Hand-over note after the customer visit

The customer builds assembly equipment for small workshops and sells it through dealers. They want a benchtop three-axis robot that lays beads of sealant or adhesive from a standard cartridge along a taught path. Today their users run the bead by hand, and it varies. They expect to sell 300 a year, as a middle-priced machine that a dealer can repair with hand tools.

What it must do:
- Reach 400 x 400 mm in the plane and 100 mm up and down.
- Take work and fixture of up to 10 kg, from plates 10 mm thick to parts 100 mm tall. Existing fixtures bolt down with M4 screws on a 20 mm grid.
- Carry 3 kg of dispensing equipment and paste on the head.
- Travel at up to 800 mm/s in the plane and 350 mm/s vertically.
- Repeat the bead's position within 0.1 mm.

What it must fit:
- Cartridges of 300 to 310 ml, 47 to 50 mm across and 215 mm long, with an M15 x 1.5 spout. The user changes them without tools. The paste needs at least 1.5 bar.
- Luer lock needles.
- Shop air at 6 bar and 230 V mains.
- A bench area of 800 x 800 mm, with everything that moves but without loose hoses and leads, under a shelf at 1.1 m.
- Two people carry it, so no more than 50 kg.

Glue drips, and the users won't clean guides every day. One stop button must end movement and glue flow, and the head mustn't sink when the power goes. The user teaches the path at the machine, standing in front of it.

The designer's answer:

**What moves, and how much of it**

The brief fixes a 400 x 400 x 100 mm stroke, 10 kg of work and 3 kg on the head. I first decide which parts travel. A bridge that runs over a fixed table would carry beam, columns and head, about 18 kg by my estimate, and would need driving on both sides to stay square. With a fixed bridge and a moving table, the front-to-back axis (Y) carries 10 kg of work plus about 1.2 kg of table. The head runs along the bridge (X) and moves down (Z). I take the fixed bridge.

The table is 152 mm long in its travel. With 400 mm of stroke it sweeps 552 mm, which fits over a 590 mm guide module and inside the bench depth.

**Belts in the plane, a screw for the height**

At 800 mm/s a 10 mm lead screw would turn at 4,800 rpm, far beyond a stepper's useful range. A 20-tooth pulley of 3 mm pitch moves 60 mm a turn, so the motor runs at 800 rpm. A 1.2 N m NEMA 23 stepper holds 1.2/0.00955 = 126 N at the belt. I count on half of that running, about 62 N. With 11.2 kg on Y that gives 62/11.2 = 5.5 m/s², and full speed in about 0.14 s if the torque held. X carries about 9 kg and does slightly better. A full step is 60/200 = 0.3 mm, so the 0.1 mm target needs microstepping drivers.

The same belt drive on Z would have 62 N against a slide of about 4.5 kg, or 44 N, and only 18 N left for friction and acceleration. A ball screw of 12 mm diameter and 10 mm lead gives 2π x 0.4 x 0.9/0.010 = 226 N at a third of the motor's torque. It can be driven backwards by the load, so the Z motor has a spring-applied brake. Two angular contact bearings at the top take the thrust. The lower journal floats in a 608 bearing, so that heat can't load the screw.

X and Y share one belt stage: motor plate, pulley, idler, stop block, belt clamp and two size 12 miniature rails 54 mm apart. A set screw pushes the idler's axle out to tension the belt, and a nut locks it. At each end two polyurethane buffers take an overrun of ½ x 11 x 0.8² = 3.5 J. I count on about 6 mm of squeeze and 1.5 kN, which the bought buffer's rating has to confirm.

**Guides under load**

The worst place for the work is a table corner. With 100 N there, 82 mm and 76 mm off centre, the nearest guide block carries 100 x (0.25 + 82/108 + 76/115) = 167 N, which is light duty for this size, rated for about 2.8 kN.

On the bridge I set the rails one above the other, because the head hangs forward. About 6 kg at 90 mm and 3 kg at 183 mm make 10.7 N m. Over 54 mm that is 198 N a rail, shared by two blocks.

**The frame**

The base is two extruded side rails, three extruded cross members and a milled rear bar. The columns, 28 x 96 mm and 520 mm high, bolt to the outside of the side rails, so the full 540 mm between them stays free. Their thin direction faces the X motion. Over the 347 mm between the fixings, 62 N sways the pair about 0.01 mm with clamped ends, and four times that if their upper ends could turn freely. Dowels where the columns meet base and beam let a dealer take the bridge off and put it back square.

The beam is a hollow extrusion 95 mm high. Its cavity is 75.5 mm deep, and the X motor with plate and plug takes 70 mm, so the motor lies inside, behind a hatch. Welded or fully milled frames would need much more machine time for each of 300 sets. Most long pieces are therefore 6063 extrusions, drilled and skimmed where something seats. Short pieces that carry bearings or blocks are milled from 6061, flat panels are laser-cut sheet, and the rails, motors, valves and chain are bought.

**Keeping glue off the guides**

An open table on rails would collect every drip. A flat cover closes the Y module, and the saddle reaches out through a 6.5 mm slot on each side and up to the table. Drips land on the cover or the decks. The guide blocks' own wipers are the only seals behind the slots. On X, two wings reach round the beam's front cover in the same way.

**Cartridge, ram and valve**

Air straight onto the cartridge's piston would be shorter, but it can creep past the piston into the paste. I use a 32 mm air cylinder. At 6 bar it pushes 482 N, and on a 46.5 mm piston that is 2.8 bar in the paste, before friction. A 25 mm one would push 295 N and keep about 205 N of it while it moves, which is 1.2 bar and too little for the paste. The larger one weighs about 0.7 kg, and all the dispensing equipment with a full cartridge about 2.5 kg. The thrust closes through ram mount, union ring, holder tube and seat, so the Z guide doesn't feel it. The price is height.

The holder's bore is 50.6 mm. It leaves 22 mm of the cartridge standing out to grip, and the ring comes off after 7 mm of a 1.5 mm thread, under five turns. A brass adaptor leads from the spout to a bought dispensing valve with a Luer lock outlet.

The tool plate has rows of holes at 12 mm pitch and goes up by as much as 72 mm for tall work. The valve's posts have rows of their own.

**Wires, air and the stop**

The supply, drivers and board stand on the base's floor. Leads and air go up the right column, through the beam and along a drag chain of 38 mm radius to the head. Free loops of tube take up the Z stroke.

The stop button drops the brake and shuts the dispensing valve at once. The controller ramps X and Y down, and a relay cuts the drives 0.2 to 0.6 s later, whatever the controller does.

**Building and repairing it**

The base frame comes first, then the floor with its electrics, the panels and the Y module. The left column, the beam with its finished belt stage and the right column follow. The Z unit is built on the bench. The ball nut finds its own place in a loose pocket, and its screws are tightened last through holes in the bottom block. The decks close the base at the end. Two screws at the rear free each deck, and most of the electrics are open from above. The middle driver and the supply's terminals lie under the Y module.

**Check against the brief**

- Stroke 400 x 400 x 100 mm: reached only from buffer to buffer, with nothing over for the distance that the controller must keep from them. Both belt stages and the Z unit have to grow by that distance, which is still to be set.
- 10 kg of work: met for guides and frame, with 167 N on a block and, midway between two cross members, a sag of the Y body of 112 x 190³/(48 x 69,000 x 8,500) = 0.03 mm. M4 grid at 20 mm: met, with a few holes left out beside the table's screws.
- 3 kg on the head: met, with 226 N of thrust against 44 N of weight. The overhang puts about 100 N on each X block and 110 N on each Z block, rated for some 2.8 and 4.6 kN.
- Work 10 to 100 mm tall: met. The outlet stands 127 mm above the table at home and 31 mm at the lower stop. With the valve in its lowest holes that becomes 21.5 mm, and a half-inch needle covers the 11.5 mm left above a 10 mm plate. With long needles, tall parts need the tool plate raised.
- 800 and 350 mm/s: missed at full load. A stepper's torque falls with speed, so I expect these speeds only lightly loaded. The drives need their own supply above 24 V, chosen from the motors' torque curves at 800 rpm and, on Z, at 2,100 rpm. Whether it finds room in the base, and whether the stop relay can break the higher voltage, is still open.
- 0.1 mm repeatability: to be tested. The motors run open loop, so a jam that loses steps goes unnoticed until the next homing. The controller has to check the home sensors before each part, or the motors need encoders; neither is in the model yet.
- Cartridges up to 50 mm, changed without tools: met, with a 50.6 mm bore, an M15 x 1.5 adaptor and a ring turned by hand. Paste pressure: met by calculation, with up to 2.8 bar at rest. While the ram moves I count on 205 x (32/25)² = 336 N after friction and back pressure, which is 2.0 bar.
- Bench area: met without a guard. The valve's adjuster and the air lever sweep 713 mm in width, and the depth is about 714 mm with the pendant's plug. A workpiece 400 mm long sweeps 800 mm, though, and leaves nothing to spare.
- Height: met without a guard, 966 mm at the upper stop and 1,038 mm with the tool plate fully raised. The guard has to make do with the 62 mm left under the shelf.
- Mass: estimated at 43 kg without the guard, against 50 kg. Four guard walls of 0.8 x 1 m in 4 mm polycarbonate, at 4.8 kg/m², would add 3.2 x 4.8 = 15 kg and break the limit, so the guard has to come off and be carried by itself. The rest is to be weighed with the drives' supply.
- Stop and power loss: provided for and to be tested on the axes and the dispensing valve, but missed on the ram. The ram works from a hand lever, so after a stop the paste stays under pressure behind the shut valve until the user throws the lever back or vents the machine at the inlet. Unscrewing the ring then would let the ram jump with up to 482 N, so a solenoid valve between the lever and the ram's upper port must vent it whenever the stop circuit or the guard opens. The lever can then still draw the ram back for a new cartridge. The valve's place on the head and its lead through the drag chain have to be worked out.
- Luer lock, 6 bar and 230 V: met, with a Luer lock on the valve, regulators for up to 9 bar and a 10 A mains inlet for 1.5 A. Teaching from the front: met without a guard, with the pendant on the left deck and the buttons on the front panel. The guard will close off that deck, so the pendant needs a place outside it, and the stop button must stay in reach.
- Drips: kept off by cover and eaves, but the side slots are open, so this is to be tested in use. If glue gets in, the slots need brush or lip seals.
- Repair with hand tools: met for motors, belts, guides and valves, which are screwed, clamped or plugged. To reach the middle driver and the supply's terminals, the dealer takes off the feet, which cover two of the floor's eight screws and block its way, and lowers the floor.
- Middle price: not costed. That has to be done for 300 a year before release.

The work area is open, and the moving table and head can crush a hand, so an interlocked guard has to enclose it and, while open, allow only slow teaching with a key held down. The maker's risk assessment has to settle its form, and for work 400 mm long I must ask the customer for a bench deeper than 800 mm. The model below has none of these changes yet, and the guard, the ram's vent valve, the longer strokes and the drives' supply hold up the release.

design.py (build123d, millimetres) builds the pieces and their assembly, and ends with product, the parts list, where each made piece names the folder of its shop programs. Its other words: bodies: what moves as one, the first standing still; joins: how the copies of a body hold; joints: a tree, each at 0 in the pose drawn; stops: copies that meet at the end of a range; loops: pins that close a linkage; couples: gears, screws, belts and cables; followers: pushed along until they touch; cables: drawn only; order: each copy with the way it comes from, and how far; show: about six seconds of the product at work; carries: the load of its use; yearly: how many are made in a year; spec: the ratings, loads, sizes and flows of such a product; drives: what moves each axis; tools: tool points with their payload; unit: two parts of one bought reducer or screw. Part 1 of 4:

FILE: design.py
"""Benchtop three-axis cartridge dispensing robot: a fixed bridge, a belt-driven table (Y) and carriage (X), a screw-driven head (Z)."""
import math
from functools import cache

from build123d import *


PX, NX, PY, NY, PZ, NZ = (1, 0, 0), (-1, 0, 0), (0, 1, 0), (0, -1, 0), (0, 0, 1), (0, 0, -1)
SIDES = (-1, 1)
CUT = Mode.SUBTRACT
PITCH = {3: 0.5, 4: 0.7, 5: 0.8, 6: 1, 12: 1.75}
CORE = {3: 2.5, 4: 3.3, 5: 4.2, 6: 5, 12: 10.2}
CLEARANCE = {3: 3.4, 4: 4.5, 5: 5.5, 6: 6.6}
COUNTERBORE = {3: 6, 4: 7.5, 5: 9.5}
G18, G14 = (9.73, 0.907), (13.16, 1.337)  # pipe threads G1/8 and G1/4: diameter, pitch
LEAD_IN = 0.5
DOWELS, DOWEL_FIT = {4: 12, 5: 16}, 0.02  # ISO 2338, diameter and length; reamed this much under where a pin is pressed in, and over where it slides

# ---- Base. Origin: the underside, at the front of the side rails, on the centre line.
FOOT_H, FOOT_D, FOOT_X, FOOT_YS = 58, 68, 216, (42, 520)
BASE_HALF, BASE_L, BASE_H = 270, 608, 107
BASE_IN = 244  # inner face of a side rail
SLOT_ZS, SLOT_MOUTH, SLOT_W, SLOT_LIP, SLOT_FLOOR = (23, 98), 8.8, 10.6, 2, 250
STRIP_L, STRIP_W, STRIP_T = 420, 9.8, 0.8
PORT_X, PORT_ZS = 251, (36, 85)  # webs of the side rail that take screws
FLANGE_IN, FLANGE_T, INSERT_SHANK = 194, 8, 17
MEMBER_YS, MEMBER_W, MEMBER_BAR, MEMBER_WEB = (80, 270, 432), 24, 12, 4
MEMBER_ZS, SHELF_T = (SLOT_ZS[0] - MEMBER_BAR / 2, SLOT_ZS[1] + MEMBER_BAR / 2), 4  # milled edges; the lower one stands on the side rails' milled shelves
REAR_BAR_W, REAR_BAR_H = 25, 20
REAR_BAR_Y, TONGUE_HALF, TONGUE_L = BASE_L - REAR_BAR_W, 30, 17  # its tongue carries the Y body's end
DECK_T, SHEET_T, CAP_T, FRONT_PLATE_T, PLATE_T = 3, 1.5, 5, 10, 3
DECK_XS, DECK_PLAY = (54.5, BASE_IN - 0.3), 0.3  # the inner edge slips under the Y body
DECK_X, DECK_FLANGE, DECK_SLANT, DECK_SCREW_Z = sum(DECK_XS) / 2, 19, 45, 94
DECK_LINE = [(DECK_PLAY, BASE_H - DECK_T), (REAR_BAR_Y - DECK_T, BASE_H - DECK_T), (REAR_BAR_Y - DECK_T, BASE_H - DECK_FLANGE)]
LEDGE_W, LEDGE_ZS = 5, (BASE_H - DECK_T - 3, BASE_H - DECK_T)  # carries the deck's edge; its gaps locate the cross members
LEDGE_GAPS = [(y - MEMBER_W / 2 - 0.1, y + MEMBER_W / 2 + 0.1) for y in MEMBER_YS] + [(REAR_BAR_Y - 8, BASE_L + 2)]
WINDOW_XS, WINDOW = (-150, 0, 150), (110, 44, 10)  # in a cross member: width, height and corner radius
BOND_X, BOND_Z, NOSE_FLAT = -75, 68, -50  # earth points on the rear cross member and in the front panel
PANEL_WALL, FACE_Y, BROW_Y, NOSE = 2.5, -51.5, -18, (-68, 57)
PANEL_PORTS, PLATE_PORTS = ((-17, 102), (-57, 57), (-45.5, 5)), ((-5, 83), (-5, 27.5))
CONTROL_Z, BUTTON_XS, SOCKET_X = 22, (129, 174, 219), -178
BUTTON_DOWN, NAMEPLATE_DOWN, NAMEPLATE = 36, 32, (95, 55, 1)  # "down" is measured along the slope
SOCKET_PITCH = 25  # jack screws of a D-sub, shell size E
FAN_AT, FAN_PITCH, INLET_AT, INLET_PITCH, EARTH_AT = (-110, 50), 50, (-205, 52), 40, (-162, 30)
SUPPLY_AT, DRIVER_XS, DRIVER_Y, DRIVER_PITCH = (-85, 175), (-140, -30, 80), 351, 112
RELAY_AT, RELAY_PITCH, TERMINALS_AT, TERMINALS_PITCH = (165, 318), 44, (165, 385), 50
TERMINAL_ROWS, TERMINAL_WAYS = (-5, 5), (-16, -8, 0, 8, 16)  # a bridged row each for +24 V and 0 V
BOARD_AT, BOARD, BOARD_HOLES, STANDOFF_H = (125, 175), (130, 110, 1.6), (120, 100), 8
HEADER_H = 7  # the board's sockets, and the middle of each
HEADERS = {"24 V": (-58, 17.5), "0 V": (-58, 12.5), "Y": (-20, 48), "X": (-4, 48), "Z": (12, 48), "relay": (27, 48), "fan": (38, 48),
           "valve": (58, 32), "brake": (58, 21), "Z home": (58, 7), "X home": (58, -8), "Y home": (-28, -48), "pendant": (-44, -48),
           **{name: (-14 + 11 * k, -48) for k, name in enumerate(("start", "test", "pause", "step", "home", "stop"))}}

# ---- Columns. Origin: the base's.
COLUMN_T, COLUMN_Y, COLUMN_W, COLUMN_H, COLUMN_WALL = 28, 444, 96, 520, 7
COLUMN_OUT = BASE_HALF + COLUMN_T
COLUMN_LINES = (21, 73)
COLUMN_BOLT_YS, WIRE_Y, WIRE_Z, WIRE_HOLE = (458, 526), 516, 60, 25
COLUMN_DOWEL_YS = (COLUMN_Y + COLUMN_W - 4.5, COLUMN_Y + 4.5)
HARNESS_YS, HARNESS_ZS, HARNESS_R = (WIRE_Y - 12, WIRE_Y + 15), (COLUMN_H - 38, COLUMN_H - 4), 4
BEAM_SCREW_YS, BEAM_SCREW_V = (473.5, 491), 40.5

# ---- Belt stage, the same on X and Y. Origin: on the rail seat, under the saddle's end at home; x along the travel, z off the seat.
TRAVEL, PARKED = 400, 15
SEAT_T, RAIL_V, RAIL_START, RAIL_PITCH, BLOCK_L, BLOCK_TOP = 5, 27, -9, 25, 34.7, 13  # size 12 miniature rail
Y_RAIL_L, X_RAIL_L = 510, 495
SHOULDER_V, SHOULDER_H = RAIL_V + 6, 1.5  # locates the master rail
LIP_VS = (-RAIL_V - 14.5, RAIL_V + 13.5)  # a saddle's lips; the second bears on the master rail's blocks
TOOTH, TEETH, BELT_W, BELT_Z = 3, 20, 9, 7  # HTD 3M
BELT_BACK, BELT_LAND, BELT_TIP = 0.8, 0.38, 1.53  # from the pitch line
PULLEY_R = TOOTH * TEETH / (2 * math.pi)
IDLER_U, TAKE_UP, MOTOR_U, CLAMP_L = -29, 2.5, 463, 42
BUFFER_D, BUFFER_L, BUFFER_STUD, BUFFER_V, BUFFER_Z = 10, 15, 6, 19, 16  # a pair takes 3.5 J in about 6 mm, with 1.5 kN
STOP_US, STOP_VS, STOP_H, STOP_WEB, STOP_SCREW_U = (-41, -BUFFER_L), (12.5, 25), 21, (14, 18.6), -30.5  # the stop block
EAR_US, EAR_V, EAR_ZS = (-31, -BUFFER_L), -40, (2, 10)  # its ear for the home sensor
MOTOR_S, MOTOR_L, MOTOR_BOLTS, MOTOR_PILOT, MOTOR_SHAFT, MOTOR_PLATE_T = 56.4, 56, 47.14, 38.1, 21, 6  # NEMA 23
SENSOR_U, SENSOR_V, SENSOR_L, SENSOR_HOLES, FLAG_HOLES = -10, -33, 20, (10, 16.5), (5.5, 11.5)
SENSOR_PLUG, BUSH_HOLE, BUSH_BORE = (3.5, 6, 3), 10, 7.5  # the plug passes the bush
MOTOR_PLUG_V, MOTOR_PLUG = 19, (14, 14, 8)
SADDLE_TOP, SADDLE_RELIEF = 19, 14.2
CLAMP_VS, CLAMP_ZS, CLAMP_SCREW_V, BELT_SQUEEZE = (-7, -1.5, -1), (1.5, 11.8), 3, 0.15  # the keeper's inner leg, and the belt block's back
FLANGE_D, IDLER_HALF, AXLE_NUT_H = 23, (5.15, 6.15), 2.5
AXLE_GROOVE, AXLE_GROOVE_D = (-5.7, -5), 4.8  # for a circlip DIN 471 5 x 0.6
FLAG_T, FLAG_W, FLAG_LINE = 1, 6, [(0, -15.5), (0, 0.5), (-17, 0.5)]

# ---- Y module
Y_HOME, Y_HALF, Y_L, Y_H, Y_END_T = 51, 57.5, 590, 29, 3
Y_SEAT = FOOT_H + BASE_H + SEAT_T
Y_PORTS, Y_COVER_PORTS = (44, 1.5), (53.5, 19.5)
Y_SLAB_HALF, Y_SLAB_T, Y_EAVE = 54, SEAT_T + DECK_T, DECK_PLAY - SEAT_T  # the slab lies on the cross members, and its eaves over the decks
Y_SLAB_END, Y_MOTOR_GAP = REAR_BAR_Y - 0.5 - Y_HOME, (MOTOR_U - 29, MOTOR_U + 29)
Y_SADDLE_L, WING_V, WING_W, WING_TOP = 94, 64.5, 12, 27
TABLE, TABLE_GRID, TABLE_SCREW_PITCH = (152, 164, 10), 20, 40

# ---- Beam
X_HOME, X_SEAT_Y, BEAM_H = -222, 456, 95
X_Z = FOOT_H + COLUMN_H - BEAM_H / 2
BEAM_LIP, BEAM_WALL, BEAM_BACK = 10, 3.5, X_SEAT_Y - COLUMN_Y - COLUMN_W
HATCH_HALF, HATCH_R = 30, 5  # the opening behind the X motor
SKIN_SCREW_XS, SKIN_SCREW_Y = (-190, 0, 190), 465  # the sheets on and under the beam
OUTLET_AT, OUTLET = (BASE_HALF - 24.5, WIRE_Y - 1), (39, 32, 5)  # the harness's slot in the beam's top
X_SADDLE_L, X_WING_V, X_WING_W, X_WING_TOP = 76, 45.5, 9, 31
COVER_HALF, COVER_CROWN, COVER_EDGE, COVER_END = 36.5, 29.8, 24.5, 296
COVER_SCREW_X, COVER_SCREW_V, COVER_FLAT = COVER_END - 6, 15, 26.5
COVER_BLOCK_IN = X_HOME + TRAVEL + X_SADDLE_L + BUFFER_L  # the right block carries the far buffers
LINK, LINK_H, LINK_W, CHAIN_R, LINKS, LYING_LINKS, LINK_BEND = 30, 19, 36, 38, 17, 6, 47
CHAIN_Y, CHAIN_FIXED_X, CHAIN_END_X = 508, 178, -25  # the fixed pivot, and the moving one from the head's centre
CHAIN_Z = FOOT_H + COLUMN_H + SHEET_T + LINK_H / 2 + 0.2

# ---- Head. Origin: on the ball screw's axis, at the underside of the Z unit.
HEAD_AT = (X_HOME + PARKED + X_SADDLE_L / 2, 366, 380)
Z_UP, Z_DOWN, Z_LEAD = 4, 96, 10
Z_HALF, Z_H, Z_SEAT, Z_BACK = 37.5, 286, 40, 50
Z_BLOCK_FRONT, Z_TONGUE, Z_COVER_Y, Z_COVER_HALF = -19, -28.5, -31, 30
Z_FOOT_T, Z_TOP_T, Z_SIDE_Y = 14, 10, 3
THRUST_Z, THRUST_HALF, THRUST_FRONT = (207, 229), 25, -16
SCREW_SHOULDER, SCREW_THREAD_END, COUPLING_Z, BRAKE_L = THRUST_Z[0] + 6, THRUST_Z[1] + 10, (247, 277), 138
JOURNAL_D, SCREW_FLOAT = 7.99, 0.8  # the screw's lower journal, 8 g6, slides this far each way in its 608 bearing
JOURNAL_ZS = (Z_FOOT_T - 7 - SCREW_FLOAT, Z_FOOT_T + SCREW_FLOAT)  # from the circlip to the shoulder
Z_BUMPER_L, Z_BUMPER_POCKET = 10, (13, 4)  # the upper pair stands in pockets, with room to swell
RETAINER_T, RETAINER_GAP = 4, 0.3  # the bearings stand proud of their block, so that the retainer clamps them
RETAINER_BORE, GUARD_HALF, GUARD_YS, GUARD_ZS = 21, 22, (-24, 30), (THRUST_Z[1] + RETAINER_T, Z_H - Z_TOP_T - 8)
GUARD_LINE = [(-GUARD_HALF, GUARD_ZS[1]), (-GUARD_HALF, GUARD_ZS[0]), (GUARD_HALF, GUARD_ZS[0]), (GUARD_HALF, GUARD_ZS[1])]
FOOT_SEAT, THRUST_SEAT = 21.98, 26  # a 608 bearing, pressed in; two of size 7000, a sliding fit
CARRIAGE_HALF, CARRIAGE_BACK, CARRIAGE_Z = 39, X_SEAT_Y - X_WING_TOP - HEAD_AT[1], (84, 223)
SLIDER_Y, SLIDER_Z, Z_BLOCK_ZS = (16, 24), (120, 197), (135, 178)
YOKE_Z, CHEEK_T, YOKE_FRONT, CHEEK_BACK = 136, 14, -17, -3
TOOL_Y, TOOL_Z, TOOL_HALF, TOOL_WAIST, TOOL_KINK = (-47, -37), (-6, 200), 55, 38, (51, 66)
TOOL_ROW = [TOOL_Z[1] - 9 - 12 * k for k in range(11)]  # any three that lie 24 apart take the plate's screws
POST_X, POST_ROW = 24, [3.5 + 9.5 * k for k in range(8)]  # from the lowest holes a half-inch needle reaches the table
HOLDER_Y, HOLDER_D, HOLDER_BORE, HOLDER_Z = -93, 54, 50.6, (31, 229)  # takes 300 and 310 ml cartridges, 47 to 50 across, and leaves 22 of them to grip
SEAT_THREAD, SEAT_H, CARTRIDGE_D, CARTRIDGE_BORE, CARTRIDGE_L, SPOUT_L = 52, 5, 49, 46.5, 215, 15
CAP_D, CAP_NECK, CAP_ZS = 58, 44, (222, 253, 255, 277)  # the union ring's rim, lip and top, and the ram mount's top
RING_THREAD_END, RING_BORE = 233, HOLDER_D - 1.6  # 7 of thread is engaged: under five turns
ROD_END, ROD_THREAD, ROD_NUT_H, SEAL_T, ADAPTOR_KEY = 50, 22, 5, 1.5, 6
SPOUT_SEAL, SPOUT_SQUEEZE = (8, 15, 3), 0.5
CARTRIDGE_Z, PUSHER_Z = HOLDER_Z[0] + SEAT_H, CAP_ZS[3] - ROD_END
SPOUT_FLOOR = CARTRIDGE_Z - SPOUT_L - SPOUT_SEAL[2] + SPOUT_SQUEEZE
RAM_STROKE = PUSHER_Z - CARTRIDGE_Z - 4  # 187 of the cylinder's 200 empty the cartridge
CLAMP_Z, CLAMP_T, CLAMP_R, CLAMP_PIN, CLAMP_LUG = 142, 14, 32.5, (34, 3), -13
VALVE_Z, VALVE_S, VALVE_XS, OUTLET_X, NEEDLE_LIFT = -9, 30, (-101, -22, 29), 13, 3
VALVE_BACK, POST_L = HOLDER_Y + VALVE_S / 2, 12
AIR_T, AIR_LEGS, AIR_Z = 3, (-45, 107), (228, 280, 354)
Z_WIRE = sum(AIR_Z[:2]) / 2
REGULATOR_AT, LEVER_VALVE_AT, SOLENOID_AT = (12, 251), (19.5, 303.5), (21, 254)  # y and z on the air bracket's legs
BRACKET_X, BRACKET_RISER, BRACKET_END = (-12, 22), 121, 164
BRACKET_TOP = CHAIN_Z + 2 * CHAIN_R + LINK_H / 2 - HEAD_AT[2]
UNION_AT = (54, 112, 280)
ARCH = [(14, 44, 345), (16, 40, 446), (58, 62, 462), (72, 108, 424), (30, 128, 452), (2, 56, 492), (8, 0, 518), (22, -52, 544), (30, -92, 530), (8, -135, 476), (-48, -118, 420), (-48, -96, 340)]  # of the air tubes
MOTOR_TIE_ZS = (352, 403)
FILTER_AT, FILTER_PORT = (332, 487, 188), -21


# ---- Frames
def at(point, axis=PZ, x_dir=None):
    """A place whose z points along axis."""
    return Plane(origin=point, x_dir=x_dir, z_dir=axis).location


BASE = Pos(0, 0, FOOT_H)
SLOPE = at((0, BROW_Y, BASE_H), (0, -1, 1), PX)
FACE = at((0, FACE_Y, CONTROL_Z), NY, PX)
REAR = at((0, BASE_L + PLATE_T, 0), PY, NX)
Y_STAGE = at((0, Y_HOME, Y_SEAT), PZ, PY)
X_STAGE = at((X_HOME, X_SEAT_Y, X_Z), NY, PX)
STAGES = {"Y": Y_STAGE, "X": X_STAGE}
SADDLE = Pos(PARKED, 0, 0)
MOTOR = Pos(MOTOR_U, 0, -SEAT_T - MOTOR_PLATE_T)
IDLER = Pos(IDLER_U, 0, BELT_Z)
PULLEY = Pos(MOTOR_U, 0, BELT_Z)
STAGE_SENSOR = Pos(SENSOR_U, SENSOR_V, EAR_ZS[1])
STAGE_FLAG = Pos(0, SENSOR_V, (BLOCK_TOP + SADDLE_TOP) / 2)
SENSOR_WAY = Pos(STOP_US[0], SENSOR_V, 0)
FAR_STOP = Pos(TRAVEL + Y_SADDLE_L, 0) * Rot(0, 0, 180)
STOP_BLOCKS = [Y_STAGE, X_STAGE, Y_STAGE * FAR_STOP]
HEAD = Pos(*HEAD_AT)
Z_MOTOR = at((0, 0, Z_H), NZ, PX)
Z_RAIL = at((0, Z_SEAT, Z_FOOT_T), NY, PZ)
Z_SENSOR = at((-THRUST_HALF, 0, THRUST_Z[0] + 2), NX, NZ)
Z_FLAG = at((-THRUST_HALF - 6, 0, SLIDER_Z[1]), NX, NZ)
HOLDER = Pos(0, HOLDER_Y, 0)
VENT = at((-CAP_NECK / 2, 0, CAP_ZS[3] - 11), NX, PZ)
CLAMP = Pos(0, HOLDER_Y, CLAMP_Z)
VALVE = Pos(0, HOLDER_Y, VALVE_Z)
RAM = Pos(0, HOLDER_Y, CAP_ZS[3])
REGULATOR = at((AIR_LEGS[1] - AIR_T, *REGULATOR_AT), PX, PY)
LEVER_VALVE = at((AIR_LEGS[1], *LEVER_VALVE_AT), PX, PY)
SOLENOID = at((AIR_LEGS[0], *SOLENOID_AT), NX, NY)
FILTER = Pos(*FILTER_AT)
PENDANT = Pos(-201, 44, FOOT_H + BASE_H) * Rot(0, 0, -10)
BUTTONS = [SLOPE * Pos(x, -BUTTON_DOWN) for x in BUTTON_XS] + [FACE * Pos(x, 0) for x in BUTTON_XS[:2]]
STOP, SOCKET = FACE * Pos(BUTTON_XS[2], 0), FACE * Pos(SOCKET_X, 0)
FAN, INLET, EARTH = (REAR * Pos(-x, z) for x, z in (FAN_AT, INLET_AT, EARTH_AT))


# ---- The drag chain lies on the beam, turns up at the left and runs back to the carriage.
def root(f, low, high):
    for _ in range(40):
        middle = (low + high) / 2
        low, high = (middle, high) if f(middle) < 0 else (low, middle)
    return low


def chain_pivots(bend_x):
    """x and height of every pivot, from the fixed end, when the bend's centre stands at bend_x."""
    def point(s):
        turn = min(max(s / CHAIN_R, 0), math.pi)
        return bend_x - CHAIN_R * math.sin(turn) + abs(s - turn * CHAIN_R), CHAIN_R * (1 - math.cos(turn))
    way = [bend_x - CHAIN_FIXED_X]
    for _ in range(LINKS):
        way.append(root(lambda s: math.dist(point(s), point(way[-1])) - LINK, way[-1], way[-1] + 2 * LINK))
    return [point(s) for s in way]


@cache
def chain_links(shift=0):
    """x, height and slope of every link, with the carriage moved by shift."""
    bend_x = root(lambda x: chain_pivots(x)[-1][0] - HEAD_AT[0] - CHAIN_END_X - shift, -BASE_HALF, BASE_HALF / 4)
    pivots = chain_pivots(bend_x)
    return [(a[0], a[1], math.degrees(math.atan2(abs(b[1] - a[1]), a[0] - b[0]))) for a, b in zip(pivots, pivots[1:])]


def chain_place(x, height, slope):
    return Pos(x, CHAIN_Y, CHAIN_Z + height) * Rot(0, slope, 0) * Rot(0, 0, 180)


LINK_PLACES = [chain_place(*link) for link in chain_links()]
CHAIN_FOOT = chain_place(CHAIN_FIXED_X + LINK, 0, 0)
CHAIN_HEAD = chain_place(HEAD_AT[0] + CHAIN_END_X, 2 * CHAIN_R, 180)


# ---- Screw seats: where each head bears, z out of the work. The pieces take their holes from them.
def grid(xs, ys, z, axis=PZ):
    return [at((x, y, z), axis) for x in xs for y in ys]


def both(v, centre=0):
    return centre - v, centre + v


def within(frame, seats):
    return [frame * s for s in seats]


def rail_holes(length):
    """Every other hole of a rail, and its last."""
    count = (length - 10) // RAIL_PITCH
    return grid([RAIL_START + 5 + RAIL_PITCH * k for k in sorted({*range(0, count, 2), count})], both(RAIL_V), 3.5)


def block_centres(length):
    return both((length - BLOCK_L) / 2 - 1, length / 2)


def block_holes(length):
    return grid([u for c in block_centres(length) for u in both(7.5, c)], [v for s in SIDES for v in both(10, s * RAIL_V)], BLOCK_TOP + 2.8)


def member_seats(s):
    return [at((s * SLOT_FLOOR, y, z), (s, 0, 0)) for y in MEMBER_YS for z in SLOT_ZS]


def rear_bar_seats(s):
    return [at((s * SLOT_FLOOR, BASE_L - REAR_BAR_W / 2, SLOT_ZS[1]), (s, 0, 0))]


def cap_seats(s, ports=PANEL_PORTS + PLATE_PORTS):
    return [at((s * BASE_HALF, y, z), (s, 0, 0)) for y, z in ports]


def column_bolt_seats(s):
    return [at((s * BASE_IN, y, z), (-s, 0, 0)) for y in COLUMN_BOLT_YS for z in PORT_ZS]


def beam_seats(s):
    return [at((s * (COLUMN_OUT - 5.2), y, z - FOOT_H), (s, 0, 0)) for y in BEAM_SCREW_YS for z in both(BEAM_SCREW_V, X_Z)]


def column_cap_seats(s):
    return grid([s * (BASE_HALF + COLUMN_T / 2)], both(COLUMN_W / 2 - 5, COLUMN_Y + COLUMN_W / 2), COLUMN_H + SHEET_T)


def y_end_seats(ports):
    return [at((u - Y_HOME, v, ports[1]), axis) for u, axis in ((0, NX), (Y_L, PX)) for v in both(ports[0])]


def z_side_seats(spots):
    return [at((s * (Z_HALF + SHEET_T), y, z), (s, 0, 0)) for s in SIDES for y, z in spots]


def facing(axis, y, xs, zs):
    return [at((x, y, z), axis) for x in xs for z in zs]


FRONT_SEATS = facing(NY, -FRONT_PLATE_T, both(PORT_X), PORT_ZS)
REAR_SEATS = facing(PY, BASE_L + PLATE_T, both(PORT_X), PORT_ZS)
DECK_SEATS = facing(PY, BASE_L + PLATE_T, [x for s in SIDES for x in both(40, s * DECK_X)], [DECK_SCREW_Z])
FLOOR_SEATS = grid(both(FLANGE_IN + 5), (15, 205, 400, 590), -PLATE_T, NZ)
FOOT_SEATS = grid(both(FOOT_X), FOOT_YS, 0, NZ)
SUPPLY_SEATS = grid(both(75, SUPPLY_AT[0]), both(25, SUPPLY_AT[1]), -PLATE_T, NZ)
DRIVER_SEATS = grid(DRIVER_XS, both(DRIVER_PITCH / 2, DRIVER_Y), 3)
RELAY_SEATS = grid([RELAY_AT[0]], both(RELAY_PITCH / 2, RELAY_AT[1]), 3)
TERMINAL_SEATS = grid([TERMINALS_AT[0]], both(TERMINALS_PITCH / 2, TERMINALS_AT[1]), 3)
BOARD_SEATS = grid(both(BOARD_HOLES[0] / 2, BOARD_AT[0]), both(BOARD_HOLES[1] / 2, BOARD_AT[1]), STANDOFF_H + BOARD[2])
FAN_SEATS = within(FAN, grid(both(FAN_PITCH / 2), both(FAN_PITCH / 2), 0))
LUG_T, STAR_T = 0.8, 0.5
BOND_T = LUG_T + 2 * STAR_T  # an earth lug between two serrated washers
MEMBER_BOND, PANEL_BOND = at((BOND_X, MEMBER_YS[2] + MEMBER_WEB / 2 + BOND_T, BOND_Z), PY, NX), at((BOND_X, NOSE_FLAT + BOND_T, NOSE[1]), PY, NX)
INLET_SEATS = within(INLET, grid(both(INLET_PITCH / 2), [0], 3))
JACKS = grid(both(SOCKET_PITCH / 2), [0], 1)
SOCKET_SEATS = within(SOCKET, JACKS)
Y_BODY_SEATS = grid([y - Y_HOME for y in MEMBER_YS], both(15.5), 0) + grid([REAR_BAR_Y - TONGUE_L / 2 - Y_HOME], both(7), 0)
MOTOR_SEATS = grid(both(MOTOR_BOLTS / 2), both(MOTOR_BOLTS / 2), -5, NZ)
MOTOR_PLATE_SEATS = grid(both(23, MOTOR_U), both(15.5), 0)
STOP_SEATS = grid([STOP_SCREW_U], both(BUFFER_V), 10)
JACK_SEAT = at((IDLER_U + 2.5 + 12, 0, sum(STOP_WEB) / 2), PX)
BUFFER_SEATS = [at((-BUFFER_L, v, BUFFER_Z), PX) for v in both(BUFFER_V)]
X_FAR_BUFFERS = within(Pos(TRAVEL + X_SADDLE_L, 0) * Rot(0, 0, 180), BUFFER_SEATS)
SENSOR_SEATS = grid([-u for u in SENSOR_HOLES], [0], 2.5)
FLAG_SEATS = [at((-1, -v, 0), NX) for v in FLAG_HOLES]
BELT_BLOCK_SEATS = grid(both(15, CLAMP_L / 2), [CLAMP_SCREW_V], SADDLE_TOP)
BELT_CLAMP_SEATS = facing(NY, CLAMP_VS[0], both(9, CLAMP_L / 2), [sum(CLAMP_ZS) / 2])
TABLE_SEATS = grid([Y_SADDLE_L / 2 + k * TABLE_SCREW_PITCH for k in (-1, 0, 1)], both(WING_V), WING_TOP + 5.5)
HATCH_SEATS = grid(both(20, MOTOR_U), both(HATCH_HALF + 7), BEAM_BACK - SHEET_T, NZ)
TOP_SKIN_SEATS = grid(SKIN_SCREW_XS, [SKIN_SCREW_Y], X_Z + BEAM_H / 2 + SHEET_T)
BOTTOM_SKIN_SEATS = grid(SKIN_SCREW_XS, [SKIN_SCREW_Y], X_Z - BEAM_H / 2 - SHEET_T, NZ)
COVER_BLOCKS = [Pos(s * COVER_SCREW_X - X_HOME, 0, X_SEAT_Y - COLUMN_Y) * Rot(0, 0, 90 - 90 * s) for s in SIDES]
COVER_BLOCK_SEATS = grid([0], both(27), 5)
COVER_SEATS = grid([0], both(COVER_SCREW_V), COVER_CROWN - 0.8 - X_SEAT_Y + COLUMN_Y)
CHAIN_FOOT_SEATS = grid([12], both(7), 2 - LINK_H / 2)
CHAIN_HEAD_SEATS = grid(both(6, LINK), [0], -AIR_T - LINK_H / 2, NZ)
CARRIAGE_SEATS = facing(NY, Z_BACK + 5.2, both(28), both(X_WING_V, X_Z - HEAD_AT[2]))
Z_UNIT_SEATS = facing(PY, CARRIAGE_BACK - 5.2, both(30), (CARRIAGE_Z[0] + 7, CARRIAGE_Z[1] - 10))
Z_FOOT_SEATS = facing(PY, Z_BACK - 4.2, both(14), [Z_FOOT_T / 2])
Z_TOP_SEATS = facing(PY, Z_BACK - 4.2, both(14), [Z_H - Z_TOP_T / 2])
THRUST_SEATS = facing(PY, Z_BACK - 5.2, both(9), [sum(THRUST_Z) / 2])
RETAINER_SEATS = grid(both(14), both(11), THRUST_Z[1] + RETAINER_T + SHEET_T)
UPPER_BUMPERS = grid(both(17), [18], THRUST_Z[0] + Z_BUMPER_POCKET[1], NZ)
LOWER_BUMPERS = grid(both(23), [20], Z_FOOT_T)
Z_RAIL_SEATS = grid([15 + 40 * k for k in range(5)], [0], 5.5)
Z_BLOCK_SEATS = facing(NY, SLIDER_Y[0] + 3.4, both(12.5), [z for c in Z_BLOCK_ZS for z in both(10, c)])
YOKE_SEATS = facing(NY, YOKE_FRONT + 5.2, both(23), (YOKE_Z + 12, SLIDER_Z[1] - 19))
NUT_SEATS = grid(both(11.3), both(11.3), YOKE_Z - 10, NZ)
Z_SIDE_FOOT, Z_SIDE_TOP = [(7, 5)], [(7, Z_H - 5)]
Z_SIDE_BACK = [((Z_SEAT + Z_BACK) / 2, z) for z in (5, Z_H / 2, Z_H - 5)]
Z_COVER_FOOT = facing(NY, Z_COVER_Y, both(14), [Z_FOOT_T / 2])
Z_COVER_TOP = facing(NY, Z_COVER_Y, both(14), [Z_H - Z_TOP_T / 2])
TOOL_HOLES = facing(NY, TOOL_Y[0] + 4.2, both(TOOL_HALF - CHEEK_T / 2), TOOL_ROW)
TOOL_SEATS = [seat for seat in TOOL_HOLES if round(seat.position.Z) in TOOL_ROW[:5:2]]
CLAMP_SEATS = facing(PY, TOOL_Y[1] - 5.2, both(14), [CLAMP_Z])
PIN_SEATS = grid(both(CLAMP_PIN[0]), [CLAMP_PIN[1]], CLAMP_T / 2)
POST_SEATS = facing(NY, VALVE_BACK + 4.2, both(POST_X), [POST_ROW[1]])
VALVE_SEATS = facing(NY, VALVE_BACK - VALVE_S + 4.2, [-46], both(10.5, VALVE_Z))
AIR_BRACKET_SEATS = facing(PY, Z_BACK + AIR_T, both(28), (AIR_Z[0] + 12, AIR_Z[1] - 12))
LEVER_VALVE_SEATS = [at((-6, -8, 22)), at((6, 8, 22))]
SOLENOID_SEATS = grid([-9], both(8), 18)
BRACKET_SEATS = grid(both(9, sum(BRACKET_X) / 2), [CARRIAGE_BACK - 3.5], CARRIAGE_Z[1] + AIR_T)
FILTER_SEATS = [at((COLUMN_OUT + AIR_T - FILTER_AT[0], y, 15), PX) for y in both(12)]


# ---- Dowels: each place lies in its joint, z from the piece that holds the pin to the piece that slides on.
def column_dowels(s):
    return [at((s * BASE_HALF, y, z), (s, 0, 0)) for y, z in zip(COLUMN_DOWEL_YS, PORT_ZS)]


def beam_dowels(s):
    return [at((s * BASE_HALF, sum(BEAM_SCREW_YS) / 2, z - FOOT_H), (s, 0, 0)) for z in both(BEAM_SCREW_V, X_Z)]


def rear_bar_dowel(s):
    return [at((s * BASE_IN, REAR_BAR_Y + 4.5, SLOT_ZS[1]), (s, 0, 0))]


TABLE_DOWELS = [at((Y_SADDLE_L / 2 + 30 * s, s * WING_V, WING_TOP)) for s in SIDES]
CARRIAGE_DOWELS = facing(NY, CARRIAGE_BACK, [0], both(X_WING_V, X_Z - HEAD_AT[2]))
Z_UNIT_DOWELS = [at((18 * s, Z_BACK, z), NY) for s, z in zip(SIDES, (CARRIAGE_Z[0] + 7, CARRIAGE_Z[1] - 38))]
Z_FOOT_DOWELS = facing(NY, Z_SEAT, both(24), [Z_FOOT_T / 2])
Z_TOP_DOWELS = facing(NY, Z_SEAT, both(24), [Z_H - Z_TOP_T / 2])
THRUST_DOWELS = facing(NY, Z_SEAT, both(20), [sum(THRUST_Z) / 2])
Z_RAIL_DOWELS = facing(NY, Z_SEAT + 3, [9.5], (49, 169))  # the rail is pushed against these two, which pass under its blocks
Z_BASE_DOWELS = Z_FOOT_DOWELS + Z_TOP_DOWELS + THRUST_DOWELS + Z_RAIL_DOWELS


# ---- Features
def block(xs, ys, zs, mode=Mode.ADD):
    with Locations((sum(xs) / 2, sum(ys) / 2, sum(zs) / 2)):
        Box(*(abs(b - a) for a, b in (xs, ys, zs)), mode=mode)


def patch(xs, ys, radius=0, mode=Mode.ADD):
    with Locations((sum(xs) / 2, sum(ys) / 2)):
        size = abs(xs[1] - xs[0]), abs(ys[1] - ys[0])
        RectangleRounded(*size, radius, mode=mode) if radius else Rectangle(*size, mode=mode)


def rod(d, zs, places=(Pos(),), mode=Mode.ADD):
    with Locations(*[p * Pos(0, 0, sum(zs) / 2) for p in places]):
        Cylinder(d / 2, abs(zs[1] - zs[0]), mode=mode)


def outline(corners):
    """A sketch through corners (x, y) or (x, y, radius)."""
    with BuildSketch() as shape:
        Polygon(*[c[:2] for c in corners], align=None)
        for c in corners:
            if len(c) > 2:
                fillet(shape.vertices().sort_by_distance((*c[:2], 0))[0], c[2])
    return shape.sketch if shape.sketch.faces()[0].normal_at().Z > 0 else Sketch([-shape.sketch.faces()[0]])


def symmetric(corners):
    """The corners of one half, then their images across x = 0."""
    return [*corners, *[(-c[0], *c[1:]) for c in reversed(corners) if c[0]]]


def turned(profile, place=Pos(), mode=Mode.ADD):
    """Revolves corners (radius, z) about the z of place."""
    revolve(place * Rot(90, 0, 0) * outline(profile), Axis(place), mode=mode)


def hexagon(flats, zs, place=Pos(), mode=Mode.ADD):
    with BuildSketch() as shape:
        RegularPolygon(flats / 2, 6, major_radius=False)
    extrude(place * Pos(0, 0, zs[0]) * shape.sketch, zs[1] - zs[0], mode=mode)


def clearance(seats, size, grip, sunk=0, start=0):
    """Screw holes that reach grip below the seats, with counterbores that reach sunk above them."""
    rod(CLEARANCE[size], (-start - grip, -start), seats, CUT)
    if sunk:
        rod(COUNTERBORE[size], (0, sunk), seats, CUT)


def countersunk(seats, size, grip):
    """Holes for ISO 10642 heads."""
    clearance(seats, size, grip)
    rim, hole = 1.125 * size + 0.025, CLEARANCE[size] / 2
    with Locations(*[s * Pos(0, 0, (hole - rim) / 2) for s in seats]):
        Cone(hole, rim, rim - hole, mode=CUT)


def tapped(seats, size, start, depth, through=False):
    """Threads that begin start below the seats; a blind one is drilled three pitches deeper."""
    rod(size, (-start - depth, -start), seats, CUT)
    if not through:
        rod(CORE[size], (-start - depth - 3 * PITCH[size], -start - depth), seats, CUT)


def dowel_holes(places, d, pressed, depth=None):
    """Reamed holes behind the places for pins that are pressed in, or before them for pins that slide."""
    depth = depth or DOWELS[d] / 2 + 1.5
    rod(d - DOWEL_FIT if pressed else d + DOWEL_FIT, (-depth, DOWELS[d] / 2) if pressed else (0, depth), places, CUT)


def lead_in(d, place):
    """A chamfer at the mouth of a bore; z points out of it."""
    with Locations(place * Pos(0, 0, -LEAD_IN / 2)):
        Cone(d / 2, d / 2 + LEAD_IN, LEAD_IN, mode=CUT)


def bent(corners, t):
    """The section of a strip t thick that lies left of a line with square corners; its inner radius is t."""
    ways = [(Vector(*b) - Vector(*a)).normalized() for a, b in zip(corners, corners[1:])]
    left = [Vector(-w.Y, w.X) * t for w in ways]
    near, far = [corners[0]], [tuple(Vector(*corners[0]) + left[0])[:2]]
    for k, c in enumerate(corners[1:-1]):
        inward = ways[k].cross(ways[k + 1]).Z > 0
        near.append((*c, t + t * inward))
        far.append((*tuple(Vector(*c) + left[k] + left[k + 1])[:2], t + t * (not inward)))
    return outline([*near, corners[-1], tuple(Vector(*corners[-1]) + left[-1])[:2], *far[::-1]])


def spot(place):
    return [round(c, 3) for c in place.position]


def way_of(place):
    return [round(c, 4) + 0 for c in place.z_axis.direction]


# ---- Base
def side_rail_section(s):
    with BuildSketch() as section:
        patch((s * BASE_IN, s * BASE_HALF), (0, BASE_H), 1)
        patch((s * FLANGE_IN, s * SLOT_FLOOR), (0, FLANGE_T))
        patch((s * (BASE_IN - LEDGE_W), s * BASE_IN), LEDGE_ZS)
        patch((s * (BASE_IN - LEDGE_W), s * BASE_IN), (MEMBER_ZS[0] - SHELF_T, MEMBER_ZS[0]))
        patch((s * SLOT_FLOOR, s * (BASE_HALF - 3.5)), (PORT_ZS[0] + 7.5, PORT_ZS[1] - 7.5), 2, CUT)
        patch((s * SLOT_FLOOR, s * (BASE_HALF - 3.5)), (4, SLOT_ZS[0] - 9), 2, CUT)
        for z in SLOT_ZS:
            patch((s * SLOT_FLOOR, s * (BASE_HALF - SLOT_LIP)), both(SLOT_W / 2, z), mode=CUT)
            patch((s * SLOT_FLOOR, s * BASE_HALF), both(SLOT_MOUTH / 2, z), mode=CUT)
            patch((s * (BASE_HALF - STRIP_T), s * BASE_HALF), both(STRIP_W / 2 + 0.1, z), mode=CUT)
    return section.sketch


def on_side(s, seats):
    return [p for p in seats if p.position.X * s > 0]


def side_rail(s):
    with BuildPart() as rail:
        extrude(Plane.XZ * side_rail_section(s), BASE_L, dir=PY)
        for ys in LEDGE_GAPS:
            block((s * (BASE_IN - LEDGE_W), s * BASE_IN), ys, LEDGE_ZS, CUT)
        clearance(member_seats(s) + rear_bar_seats(s), 5, SLOT_FLOOR - BASE_IN)
        clearance(column_bolt_seats(s), 6, BASE_HALF - BASE_IN)
        dowel_holes(column_dowels(s), 5, True)
        dowel_holes(rear_bar_dowel(s), 4, False, SLOT_FLOOR - BASE_IN)
        tapped(on_side(s, FRONT_SEATS), 5, FRONT_PLATE_T, 12)
        tapped(on_side(s, REAR_SEATS), 5, PLATE_T, 12)
        tapped(on_side(s, FLOOR_SEATS), 4, PLATE_T, FLANGE_T, through=True)
        rod(INSERT_SHANK, (-FLANGE_T, 0), on_side(s, FOOT_SEATS), CUT)
        if s > 0:  # the harness goes through to the right column
            rod(WIRE_HOLE, (BASE_IN, BASE_HALF), [at((0, WIRE_Y, WIRE_Z), PX)], CUT)
    return rail.part


def make_left_side_rail():
    return side_rail(-1)


def make_right_side_rail():
    return side_rail(1)


def slot_strip_section():
    leg = SLOT_MOUTH / 2 + 0.03
    return outline(symmetric([(STRIP_W / 2, 0), (STRIP_W / 2, -STRIP_T), (leg, -STRIP_T), (leg, -SLOT_LIP - 0.05), (leg + 0.3, -4), (leg - 0.2, -6), (leg - 1, -6), (leg - 1, -1)]))


def make_slot_strip():
    """Snaps into a side rail's slot and hides the frame's screws."""
    with BuildPart() as strip:
        extrude(slot_strip_section(), STRIP_L)
    return strip.part


def cross_member_section():
    with BuildSketch() as section:
        patch(both(MEMBER_WEB / 2), SLOT_ZS)
        for z in SLOT_ZS:
            patch(both(MEMBER_W / 2), both(MEMBER_BAR / 2, z))
    return section.sketch


def make_cross_member():
    home = Pos(0, -MEMBER_YS[0], 0)
    with BuildPart() as member:
        extrude(Plane.YZ * cross_member_section(), BASE_IN, both=True)
        with BuildSketch(Plane.XZ):  # ways for air and wires
            with Locations(*[(x, sum(SLOT_ZS) / 2) for x in WINDOW_XS]):
                RectangleRounded(*WINDOW)
        extrude(amount=MEMBER_WEB, both=True, mode=CUT)
        tapped([Pos(0, -MEMBER_YS[2]) * MEMBER_BOND], 4, BOND_T, MEMBER_WEB, through=True)
        tapped(within(home, member_seats(-1)[:2] + member_seats(1)[:2]), 5, SLOT_FLOOR - BASE_IN, 15)
        tapped(within(home * BASE.inverse() * Y_STAGE, Y_BODY_SEATS[:2]), 4, Y_SLAB_T, 9.5)
    return member.part


def make_rear_bar():
    shape = symmetric([(BASE_IN, BASE_L), (BASE_IN, REAR_BAR_Y), (TONGUE_HALF, REAR_BAR_Y, 8), (TONGUE_HALF, REAR_BAR_Y - TONGUE_L, 3)])
    with BuildPart() as bar:
        extrude(Plane.XY.offset(BASE_H) * outline(shape), -REAR_BAR_H)
        block(both(BASE_IN), (REAR_BAR_Y - TONGUE_L, REAR_BAR_Y), (MEMBER_ZS[1], BASE_H), CUT)
        tapped(rear_bar_seats(-1) + rear_bar_seats(1), 5, SLOT_FLOOR - BASE_IN, 15.5)
        dowel_holes(rear_bar_dowel(-1) + rear_bar_dowel(1), 4, True)
        tapped(within(BASE.inverse() * Y_STAGE, Y_BODY_SEATS[-2:]), 4, Y_SLAB_T, 9.5)
        clearance(DECK_SEATS, 4, REAR_BAR_W, start=PLATE_T)
    return bar.part


def make_front_plate():
    with BuildPart() as plate:
        with BuildSketch(Plane.XZ):
            patch(both(BASE_HALF - CAP_T), (3, BASE_H - 3), 1)
            for x in (-165, 0, 165):
                patch(both(74, x), (10, BASE_H - 24), 8, CUT)
        extrude(amount=FRONT_PLATE_T)
        clearance(FRONT_SEATS, 5, FRONT_PLATE_T)
        tapped(cap_seats(-1, PLATE_PORTS) + cap_seats(1, PLATE_PORTS), 3, CAP_T, 6)
    return plate.part


def nose_outline(wall=0):
    """The base's nose in y and z, or the room inside it."""
    slant = wall * math.sqrt(2)
    chin = NOSE[1] + NOSE[0] - FACE_Y
    return outline([(0, BASE_H - wall), (BROW_Y + slant - wall, BASE_H - wall, 8 - wall), (NOSE[0] + slant, NOSE[1], 10 - wall),
                    (FACE_Y + wall, chin + slant - wall, 5 + wall), (FACE_Y + wall, wall, 5 - wall), (0, wall)])


def front_panel_section():
    with BuildSketch() as section:
        add(nose_outline())
        add(nose_outline(PANEL_WALL), mode=CUT)
        with Locations(PANEL_PORTS[0]):
            Circle(4)
        patch((FACE_Y + 2, PANEL_PORTS[2][0] + 3), (2, PANEL_PORTS[2][1] + 3), 1)  # low enough for a box spanner on the buttons' nuts
        with Locations(PANEL_PORTS[1]):
            Circle(5.5)
        patch((PANEL_PORTS[1][0], NOSE_FLAT), both(5.5, NOSE[1]))
    return section.sketch


def make_front_panel():
    with BuildPart() as panel:
        extrude(Plane.YZ * front_panel_section(), BASE_HALF - CAP_T, both=True)
        rod(19.2, (-PANEL_WALL, 0), BUTTONS, CUT)
        rod(16.2, (-PANEL_WALL, 0), [STOP], CUT)
        with BuildSketch(Plane(FACE)):
            patch(both(14.25), both(11), 1.5)  # rocker switch, 28.5 x 22
            patch(both(9.75, SOCKET_X), both(5.75), 2)  # D-sub, shell size E
        extrude(amount=-PANEL_WALL, mode=CUT)
        clearance(SOCKET_SEATS, 3, PANEL_WALL, start=1)
        tapped([PANEL_BOND], 4, BOND_T, 7.5)
        tapped(cap_seats(-1, PANEL_PORTS) + cap_seats(1, PANEL_PORTS), 3, CAP_T, 7)
    return panel.part


def end_cap(s):
    with BuildPart() as cap:
        extrude(Plane.YZ.offset(s * BASE_HALF) * nose_outline(), CAP_T, dir=(-s, 0, 0))
        countersunk(cap_seats(s), 3, CAP_T)
    return cap.part


def make_left_end_cap():
    return end_cap(-1)


def make_right_end_cap():
    return end_cap(1)


def make_nameplate():
    with BuildPart() as plate:
        with BuildSketch():
            RectangleRounded(*NAMEPLATE[:2], 1)
        extrude(amount=NAMEPLATE[2])
    return plate.part


def make_deck():
    """One each side of the Y module. Two screws from the rear hold its flange; without them it tilts and lifts out, and opens the base."""
    half, top, low = (DECK_XS[1] - DECK_XS[0]) / 2, BASE_H - 2 * DECK_T - 1, BASE_H - DECK_FLANGE
    with BuildPart() as deck:
        extrude(Plane.YZ * bent(DECK_LINE, DECK_T), half, both=True)
        for s in SIDES:  # the flange's ends pass over the side rail
            extrude(Plane.XZ.offset(-REAR_BAR_Y) * outline([(s * half, top), (s * half, low), (s * (half - DECK_SLANT), low)]), DECK_T, dir=NY, mode=CUT)
        tapped(within(Pos(-DECK_X, 0), on_side(1, DECK_SEATS)), 4, PLATE_T + REAR_BAR_W, DECK_T, through=True)
    return deck.part

def make_floor():
    with BuildPart() as floor:
        with BuildSketch():
            patch(both(FLANGE_IN + 10), (0, BASE_L), 3)
            with Locations((0, 38)), GridLocations(14, 1, 21, 1):  # cooling air comes in here
                SlotOverall(46, 5, rotation=90, mode=CUT)
        extrude(amount=-PLATE_T)
        clearance(FLOOR_SEATS + SUPPLY_SEATS, 4, PLATE_T)
        tapped(DRIVER_SEATS + RELAY_SEATS + TERMINAL_SEATS, 3, 3, PLATE_T, through=True)
        tapped(BOARD_SEATS, 3, STANDOFF_H + BOARD[2], PLATE_T, through=True)
    return floor.part


def make_rear_panel():
    with BuildPart() as panel:
        with BuildSketch(Plane(REAR)):
            patch(both(BASE_HALF), (0, BASE_H), 1)
            patch(both(13.75, -INLET_AT[0]), both(16, INLET_AT[1]), 2, CUT)  # IEC 60320 C14 inlet with fuse
            for k in range(-3, 4):
                with Locations((-FAN_AT[0], FAN_AT[1] + 7 * k)):
                    SlotOverall(round(2 * math.sqrt(27 ** 2 - (7 * k) ** 2)), 4, mode=CUT)
        extrude(amount=-PLATE_T)
        clearance(REAR_SEATS, 5, PLATE_T)
        clearance(FAN_SEATS + DECK_SEATS + [EARTH], 4, PLATE_T)
        tapped(INLET_SEATS, 3, 3, PLATE_T, through=True)
    return panel.part


def make_motion_board():
    with BuildPart() as board:
        with BuildSketch():
            Rectangle(*BOARD[:2])
            with GridLocations(*BOARD_HOLES, 2, 2):
                Circle(1.6, mode=CUT)
        extrude(amount=BOARD[2])
    return board.part


# ---- Bridge
def column_outline(s):
    return [(s * (BASE_HALF + a), COLUMN_Y + b) for a, b in ((0, 0), (COLUMN_T - 2, 0), (COLUMN_T, 2), (COLUMN_T, COLUMN_W - 2), (COLUMN_T - 2, COLUMN_W), (0, COLUMN_W))]


def column_section(s):
    with BuildSketch() as section:
        add(outline(column_outline(s)))
        for front, rear, wall in ((9, 20, 4), (24, 52, 8), (58, 87, 4)):  # the rear cavity is the cable duct
            patch((s * (BASE_HALF + COLUMN_WALL), s * (COLUMN_OUT - wall)), (COLUMN_Y + front, COLUMN_Y + rear), 2, CUT)
        with Locations(*[(s * COLUMN_OUT, COLUMN_Y + b) for b in COLUMN_LINES], *[(s * BASE_HALF, y) for y in both(COLUMN_W / 2 - 17, COLUMN_Y + COLUMN_W / 2)]):
            Rectangle(1.2, 1.2, rotation=45, mode=CUT)
    return section.sketch


def column(s):
    bridge = BASE.inverse() * X_STAGE
    with BuildPart() as post:
        extrude(column_section(s), COLUMN_H)
        clearance(beam_seats(s), 5, COLUMN_T - 5.2, sunk=5.2)
        tapped(column_bolt_seats(s), 6, BASE_HALF - BASE_IN, COLUMN_WALL, through=True)
        dowel_holes(column_dowels(s), 5, False)
        dowel_holes(beam_dowels(s), 5, False, COLUMN_WALL)
        tapped(column_cap_seats(s), 3, SHEET_T, 10)
        tapped(within(bridge * COVER_BLOCKS[s > 0], COVER_BLOCK_SEATS), 4, 5, 9.5, through=True)
        if s > 0:
            rod(WIRE_HOLE, (BASE_HALF, BASE_HALF + COLUMN_WALL), [at((0, WIRE_Y, WIRE_Z), PX)], CUT)
            with BuildSketch(Plane.YZ.offset(BASE_HALF)):  # the harness crosses into the beam
                patch(HARNESS_YS, HARNESS_ZS, HARNESS_R)
            extrude(amount=COLUMN_WALL, mode=CUT)
            tapped(within(BASE.inverse() * FILTER, FILTER_SEATS[:1]), 4, AIR_T, 8, through=True)
            tapped(within(BASE.inverse() * FILTER, FILTER_SEATS[1:]), 4, AIR_T, 8.5)
    return post.part


def make_left_column():
    return column(-1)


def make_right_column():
    return column(1)


def make_column_cap():
    with BuildPart() as cap:
        extrude(Plane.XY.offset(COLUMN_H) * outline(column_outline(1)), SHEET_T)
        clearance(column_cap_seats(1), 3, SHEET_T)
    return cap.part


def shoulder():
    patch((SHOULDER_V, SHOULDER_V + 2.5), (-1, SHOULDER_H))


def stage_holes(rail_length, wall):
    """What the belt stage needs in the wall that carries it."""
    tapped(rail_holes(rail_length), 3, 3.5, wall, through=True)
    rod(25, (-wall, 0), [Pos(MOTOR_U, 0)], CUT)  # passes the pulley
    tapped(STOP_SEATS, 5, 10, wall, through=True)
    countersunk(MOTOR_PLATE_SEATS, 4, SEAT_T)
    rod(BUSH_HOLE, (-wall, 0), [SENSOR_WAY], CUT)


def beam_section():
    half, back = BEAM_H / 2, BEAM_BACK
    first, last = (X_SEAT_Y - y for y in BEAM_SCREW_YS)
    with BuildSketch() as section:
        add(outline(symmetric([(half - 3, 0), (half - 3, BEAM_LIP), (half, BEAM_LIP, 1), (half, back, 1)])))
        add(outline(symmetric([(half - BEAM_WALL, -SEAT_T, 1), (half - BEAM_WALL, first + 5, 1), (BEAM_SCREW_V - 4.5, first + 5, 2), (BEAM_SCREW_V - 4.5, last - 5, 2),
                               (half - BEAM_WALL, last - 5, 1), (half - BEAM_WALL, back + BEAM_WALL, 2)])), mode=CUT)
        shoulder()
    return section.sketch


def make_beam():
    end = BASE_HALF - X_HOME
    with BuildPart() as beam:
        extrude(Plane.YZ.offset(end) * beam_section(), -2 * BASE_HALF)
        stage_holes(X_RAIL_L, SEAT_T)
        with BuildSketch(Plane.XY.offset(BEAM_BACK)):  # the motor goes in and out here, with its plate and pulley
            patch((MOTOR_U - HATCH_HALF, end + HATCH_R), both(HATCH_HALF), HATCH_R)
        extrude(amount=BEAM_WALL, mode=CUT)
        tapped(HATCH_SEATS, 3, SHEET_T, BEAM_WALL, through=True)
        with BuildSketch(Plane.XZ.offset(-BEAM_H / 2)):  # the harness comes out to the drag chain
            with Locations((OUTLET_AT[0] - X_HOME, X_SEAT_Y - OUTLET_AT[1])):
                RectangleRounded(*OUTLET)
        extrude(amount=BEAM_WALL, mode=CUT)
        tapped(within(X_STAGE.inverse() * BASE, beam_seats(-1) + beam_seats(1)), 5, COLUMN_T - 5.2, 14)
        dowel_holes(within(X_STAGE.inverse() * BASE, beam_dowels(-1) + beam_dowels(1)), 5, True)
        tapped(within(X_STAGE.inverse() * CHAIN_FOOT, CHAIN_FOOT_SEATS), 3, 2.2 + SHEET_T, BEAM_WALL, through=True)
        tapped(within(X_STAGE.inverse(), TOP_SKIN_SEATS + BOTTOM_SKIN_SEATS), 3, SHEET_T, BEAM_WALL, through=True)
    return beam.part


def beam_skin(seats):
    with BuildPart() as skin:
        with BuildSketch(Plane(origin=(0, 0, seats[0].position.Z))):
            patch(both(BASE_HALF - 0.2), (X_SEAT_Y - BEAM_LIP, COLUMN_Y + COLUMN_W), 0.5)
        extrude(amount=SHEET_T, dir=-seats[0].z_axis.direction)
        clearance(seats, 3, SHEET_T)
    return skin.part


def make_beam_top_sheet():
    with BuildPart() as skin:
        add(beam_skin(TOP_SKIN_SEATS))
        with BuildSketch(Plane.XY.offset(X_Z + BEAM_H / 2)):
            with Locations(OUTLET_AT):
                RectangleRounded(*OUTLET)
        extrude(amount=SHEET_T, mode=CUT)
        clearance(within(CHAIN_FOOT, CHAIN_FOOT_SEATS), 3, SHEET_T, start=2.2)
    return skin.part


def make_beam_bottom_sheet():
    return beam_skin(BOTTOM_SKIN_SEATS)


def make_motor_hatch():
    with BuildPart() as hatch:
        with BuildSketch(Plane.XY.offset(BEAM_BACK)):
            patch((MOTOR_U - HATCH_HALF - 6, BASE_HALF - X_HOME), both(HATCH_HALF + 13), 2)
        extrude(amount=-SHEET_T)
        clearance(HATCH_SEATS, 3, SHEET_T)
    return hatch.part


def beam_cover_section():
    flat, brow = COVER_CROWN - 0.8, COVER_SCREW_V + 6
    return outline(symmetric([(brow - 14, flat), (brow, flat, 30), (COVER_HALF - 4, COVER_EDGE + 1), (COVER_HALF - 3.5, COVER_EDGE), (COVER_HALF, COVER_EDGE - 1),
                              (COVER_HALF, COVER_EDGE - 3), (COVER_HALF - 4.5, COVER_EDGE - 1.5), (brow - 0.5, COVER_FLAT)]))


def make_beam_cover():
    with BuildPart() as cover:
        extrude(Plane.YZ.offset(-X_HOME) * beam_cover_section(), COVER_END, both=True)
        clearance([b * s for b in COVER_BLOCKS for s in COVER_SEATS], 4, 4)
    return cover.part


def make_cover_block():
    top, half = COVER_FLAT - X_SEAT_Y + COLUMN_Y, COVER_HALF - 1
    with BuildPart() as spacer:
        extrude(Plane.YZ.offset(COVER_BLOCK_IN - COVER_SCREW_X) * outline(symmetric([(half, 0), (half, top - 5.2), (COVER_SCREW_V + 5, top)])), COVER_END - COVER_BLOCK_IN)
        clearance(COVER_BLOCK_SEATS, 4, 5, sunk=10)
        tapped(COVER_SEATS, 4, COVER_CROWN - 0.8 - COVER_FLAT, top, through=True)
        tapped(within(COVER_BLOCKS[1].inverse(), X_FAR_BUFFERS), 4, 0, BUFFER_STUD + 1.5)
    return spacer.part


# ---- Belt stage
def make_motor_plate():
    with BuildPart() as plate:
        with BuildSketch():
            RectangleRounded(57, 57, 3)
            Circle(MOTOR_PILOT / 2 + 0.05, mode=CUT)
        extrude(amount=MOTOR_PLATE_T)
        lead_in(MOTOR_PILOT + 0.1, at((0, 0, 0), NZ))
        tapped(MOTOR_SEATS, 4, 5, MOTOR_PLATE_T, through=True)
        tapped(within(MOTOR.inverse(), MOTOR_PLATE_SEATS), 4, SEAT_T, MOTOR_PLATE_T, through=True)
    return plate.part


def make_stop_block():
    """Bridges the belt, screwed fast to the stage, and carries two buffers and the home sensor. The idler's axle slides in its slot: a set screw pushes it out, and its nut locks it."""
    inner, outer = STOP_VS
    with BuildPart() as stop:
        block(STOP_US, both(outer), (0, STOP_H))
        block(STOP_US, both(inner), (0, STOP_WEB[0]), CUT)
        block(STOP_US, both(inner), (STOP_WEB[1], STOP_H), CUT)
        extrude(Plane.XY.offset(EAR_ZS[0]) * outline([(STOP_US[0], -outer), (EAR_US[0], -outer, 3), (EAR_US[0], EAR_V), (EAR_US[1], EAR_V), (EAR_US[1], -inner), (STOP_US[0], -inner)]), EAR_ZS[1] - EAR_ZS[0])
        with BuildSketch(Plane.XY.offset(STOP_WEB[0])):
            with Locations((IDLER_U, 0)):
                SlotCenterToCenter(2 * TAKE_UP, 5.2)
        extrude(amount=STOP_H, mode=CUT)
        clearance(STOP_SEATS, 5, 10, sunk=STOP_H)
        tapped(BUFFER_SEATS, 4, 0, BUFFER_STUD + 1.5)
        tapped([JACK_SEAT], 3, 0, 12, through=True)
        tapped(within(STAGE_SENSOR, SENSOR_SEATS), 3, 2.5, EAR_ZS[1] - EAR_ZS[0], through=True)
    return stop.part


def idler_axle_profile():
    roof, top, (low, high) = STOP_WEB[0] - BELT_Z, STOP_WEB[1] + AXLE_NUT_H + 0.6 - BELT_Z, AXLE_GROOVE
    return [(0, -6.6), (2.2, -6.6), (2.495, -6.3), (2.495, low), (AXLE_GROOVE_D / 2, low), (AXLE_GROOVE_D / 2, high), (2.495, high), (2.495, 5), (3.5, 5), (3.5, 5.5), (6, 5.5), (6, roof), (2.5, roof), (2.5, top - 0.5), (2, top), (0, top)]


def make_idler_axle():
    with BuildPart() as axle:
        turned(idler_axle_profile())
    return axle.part
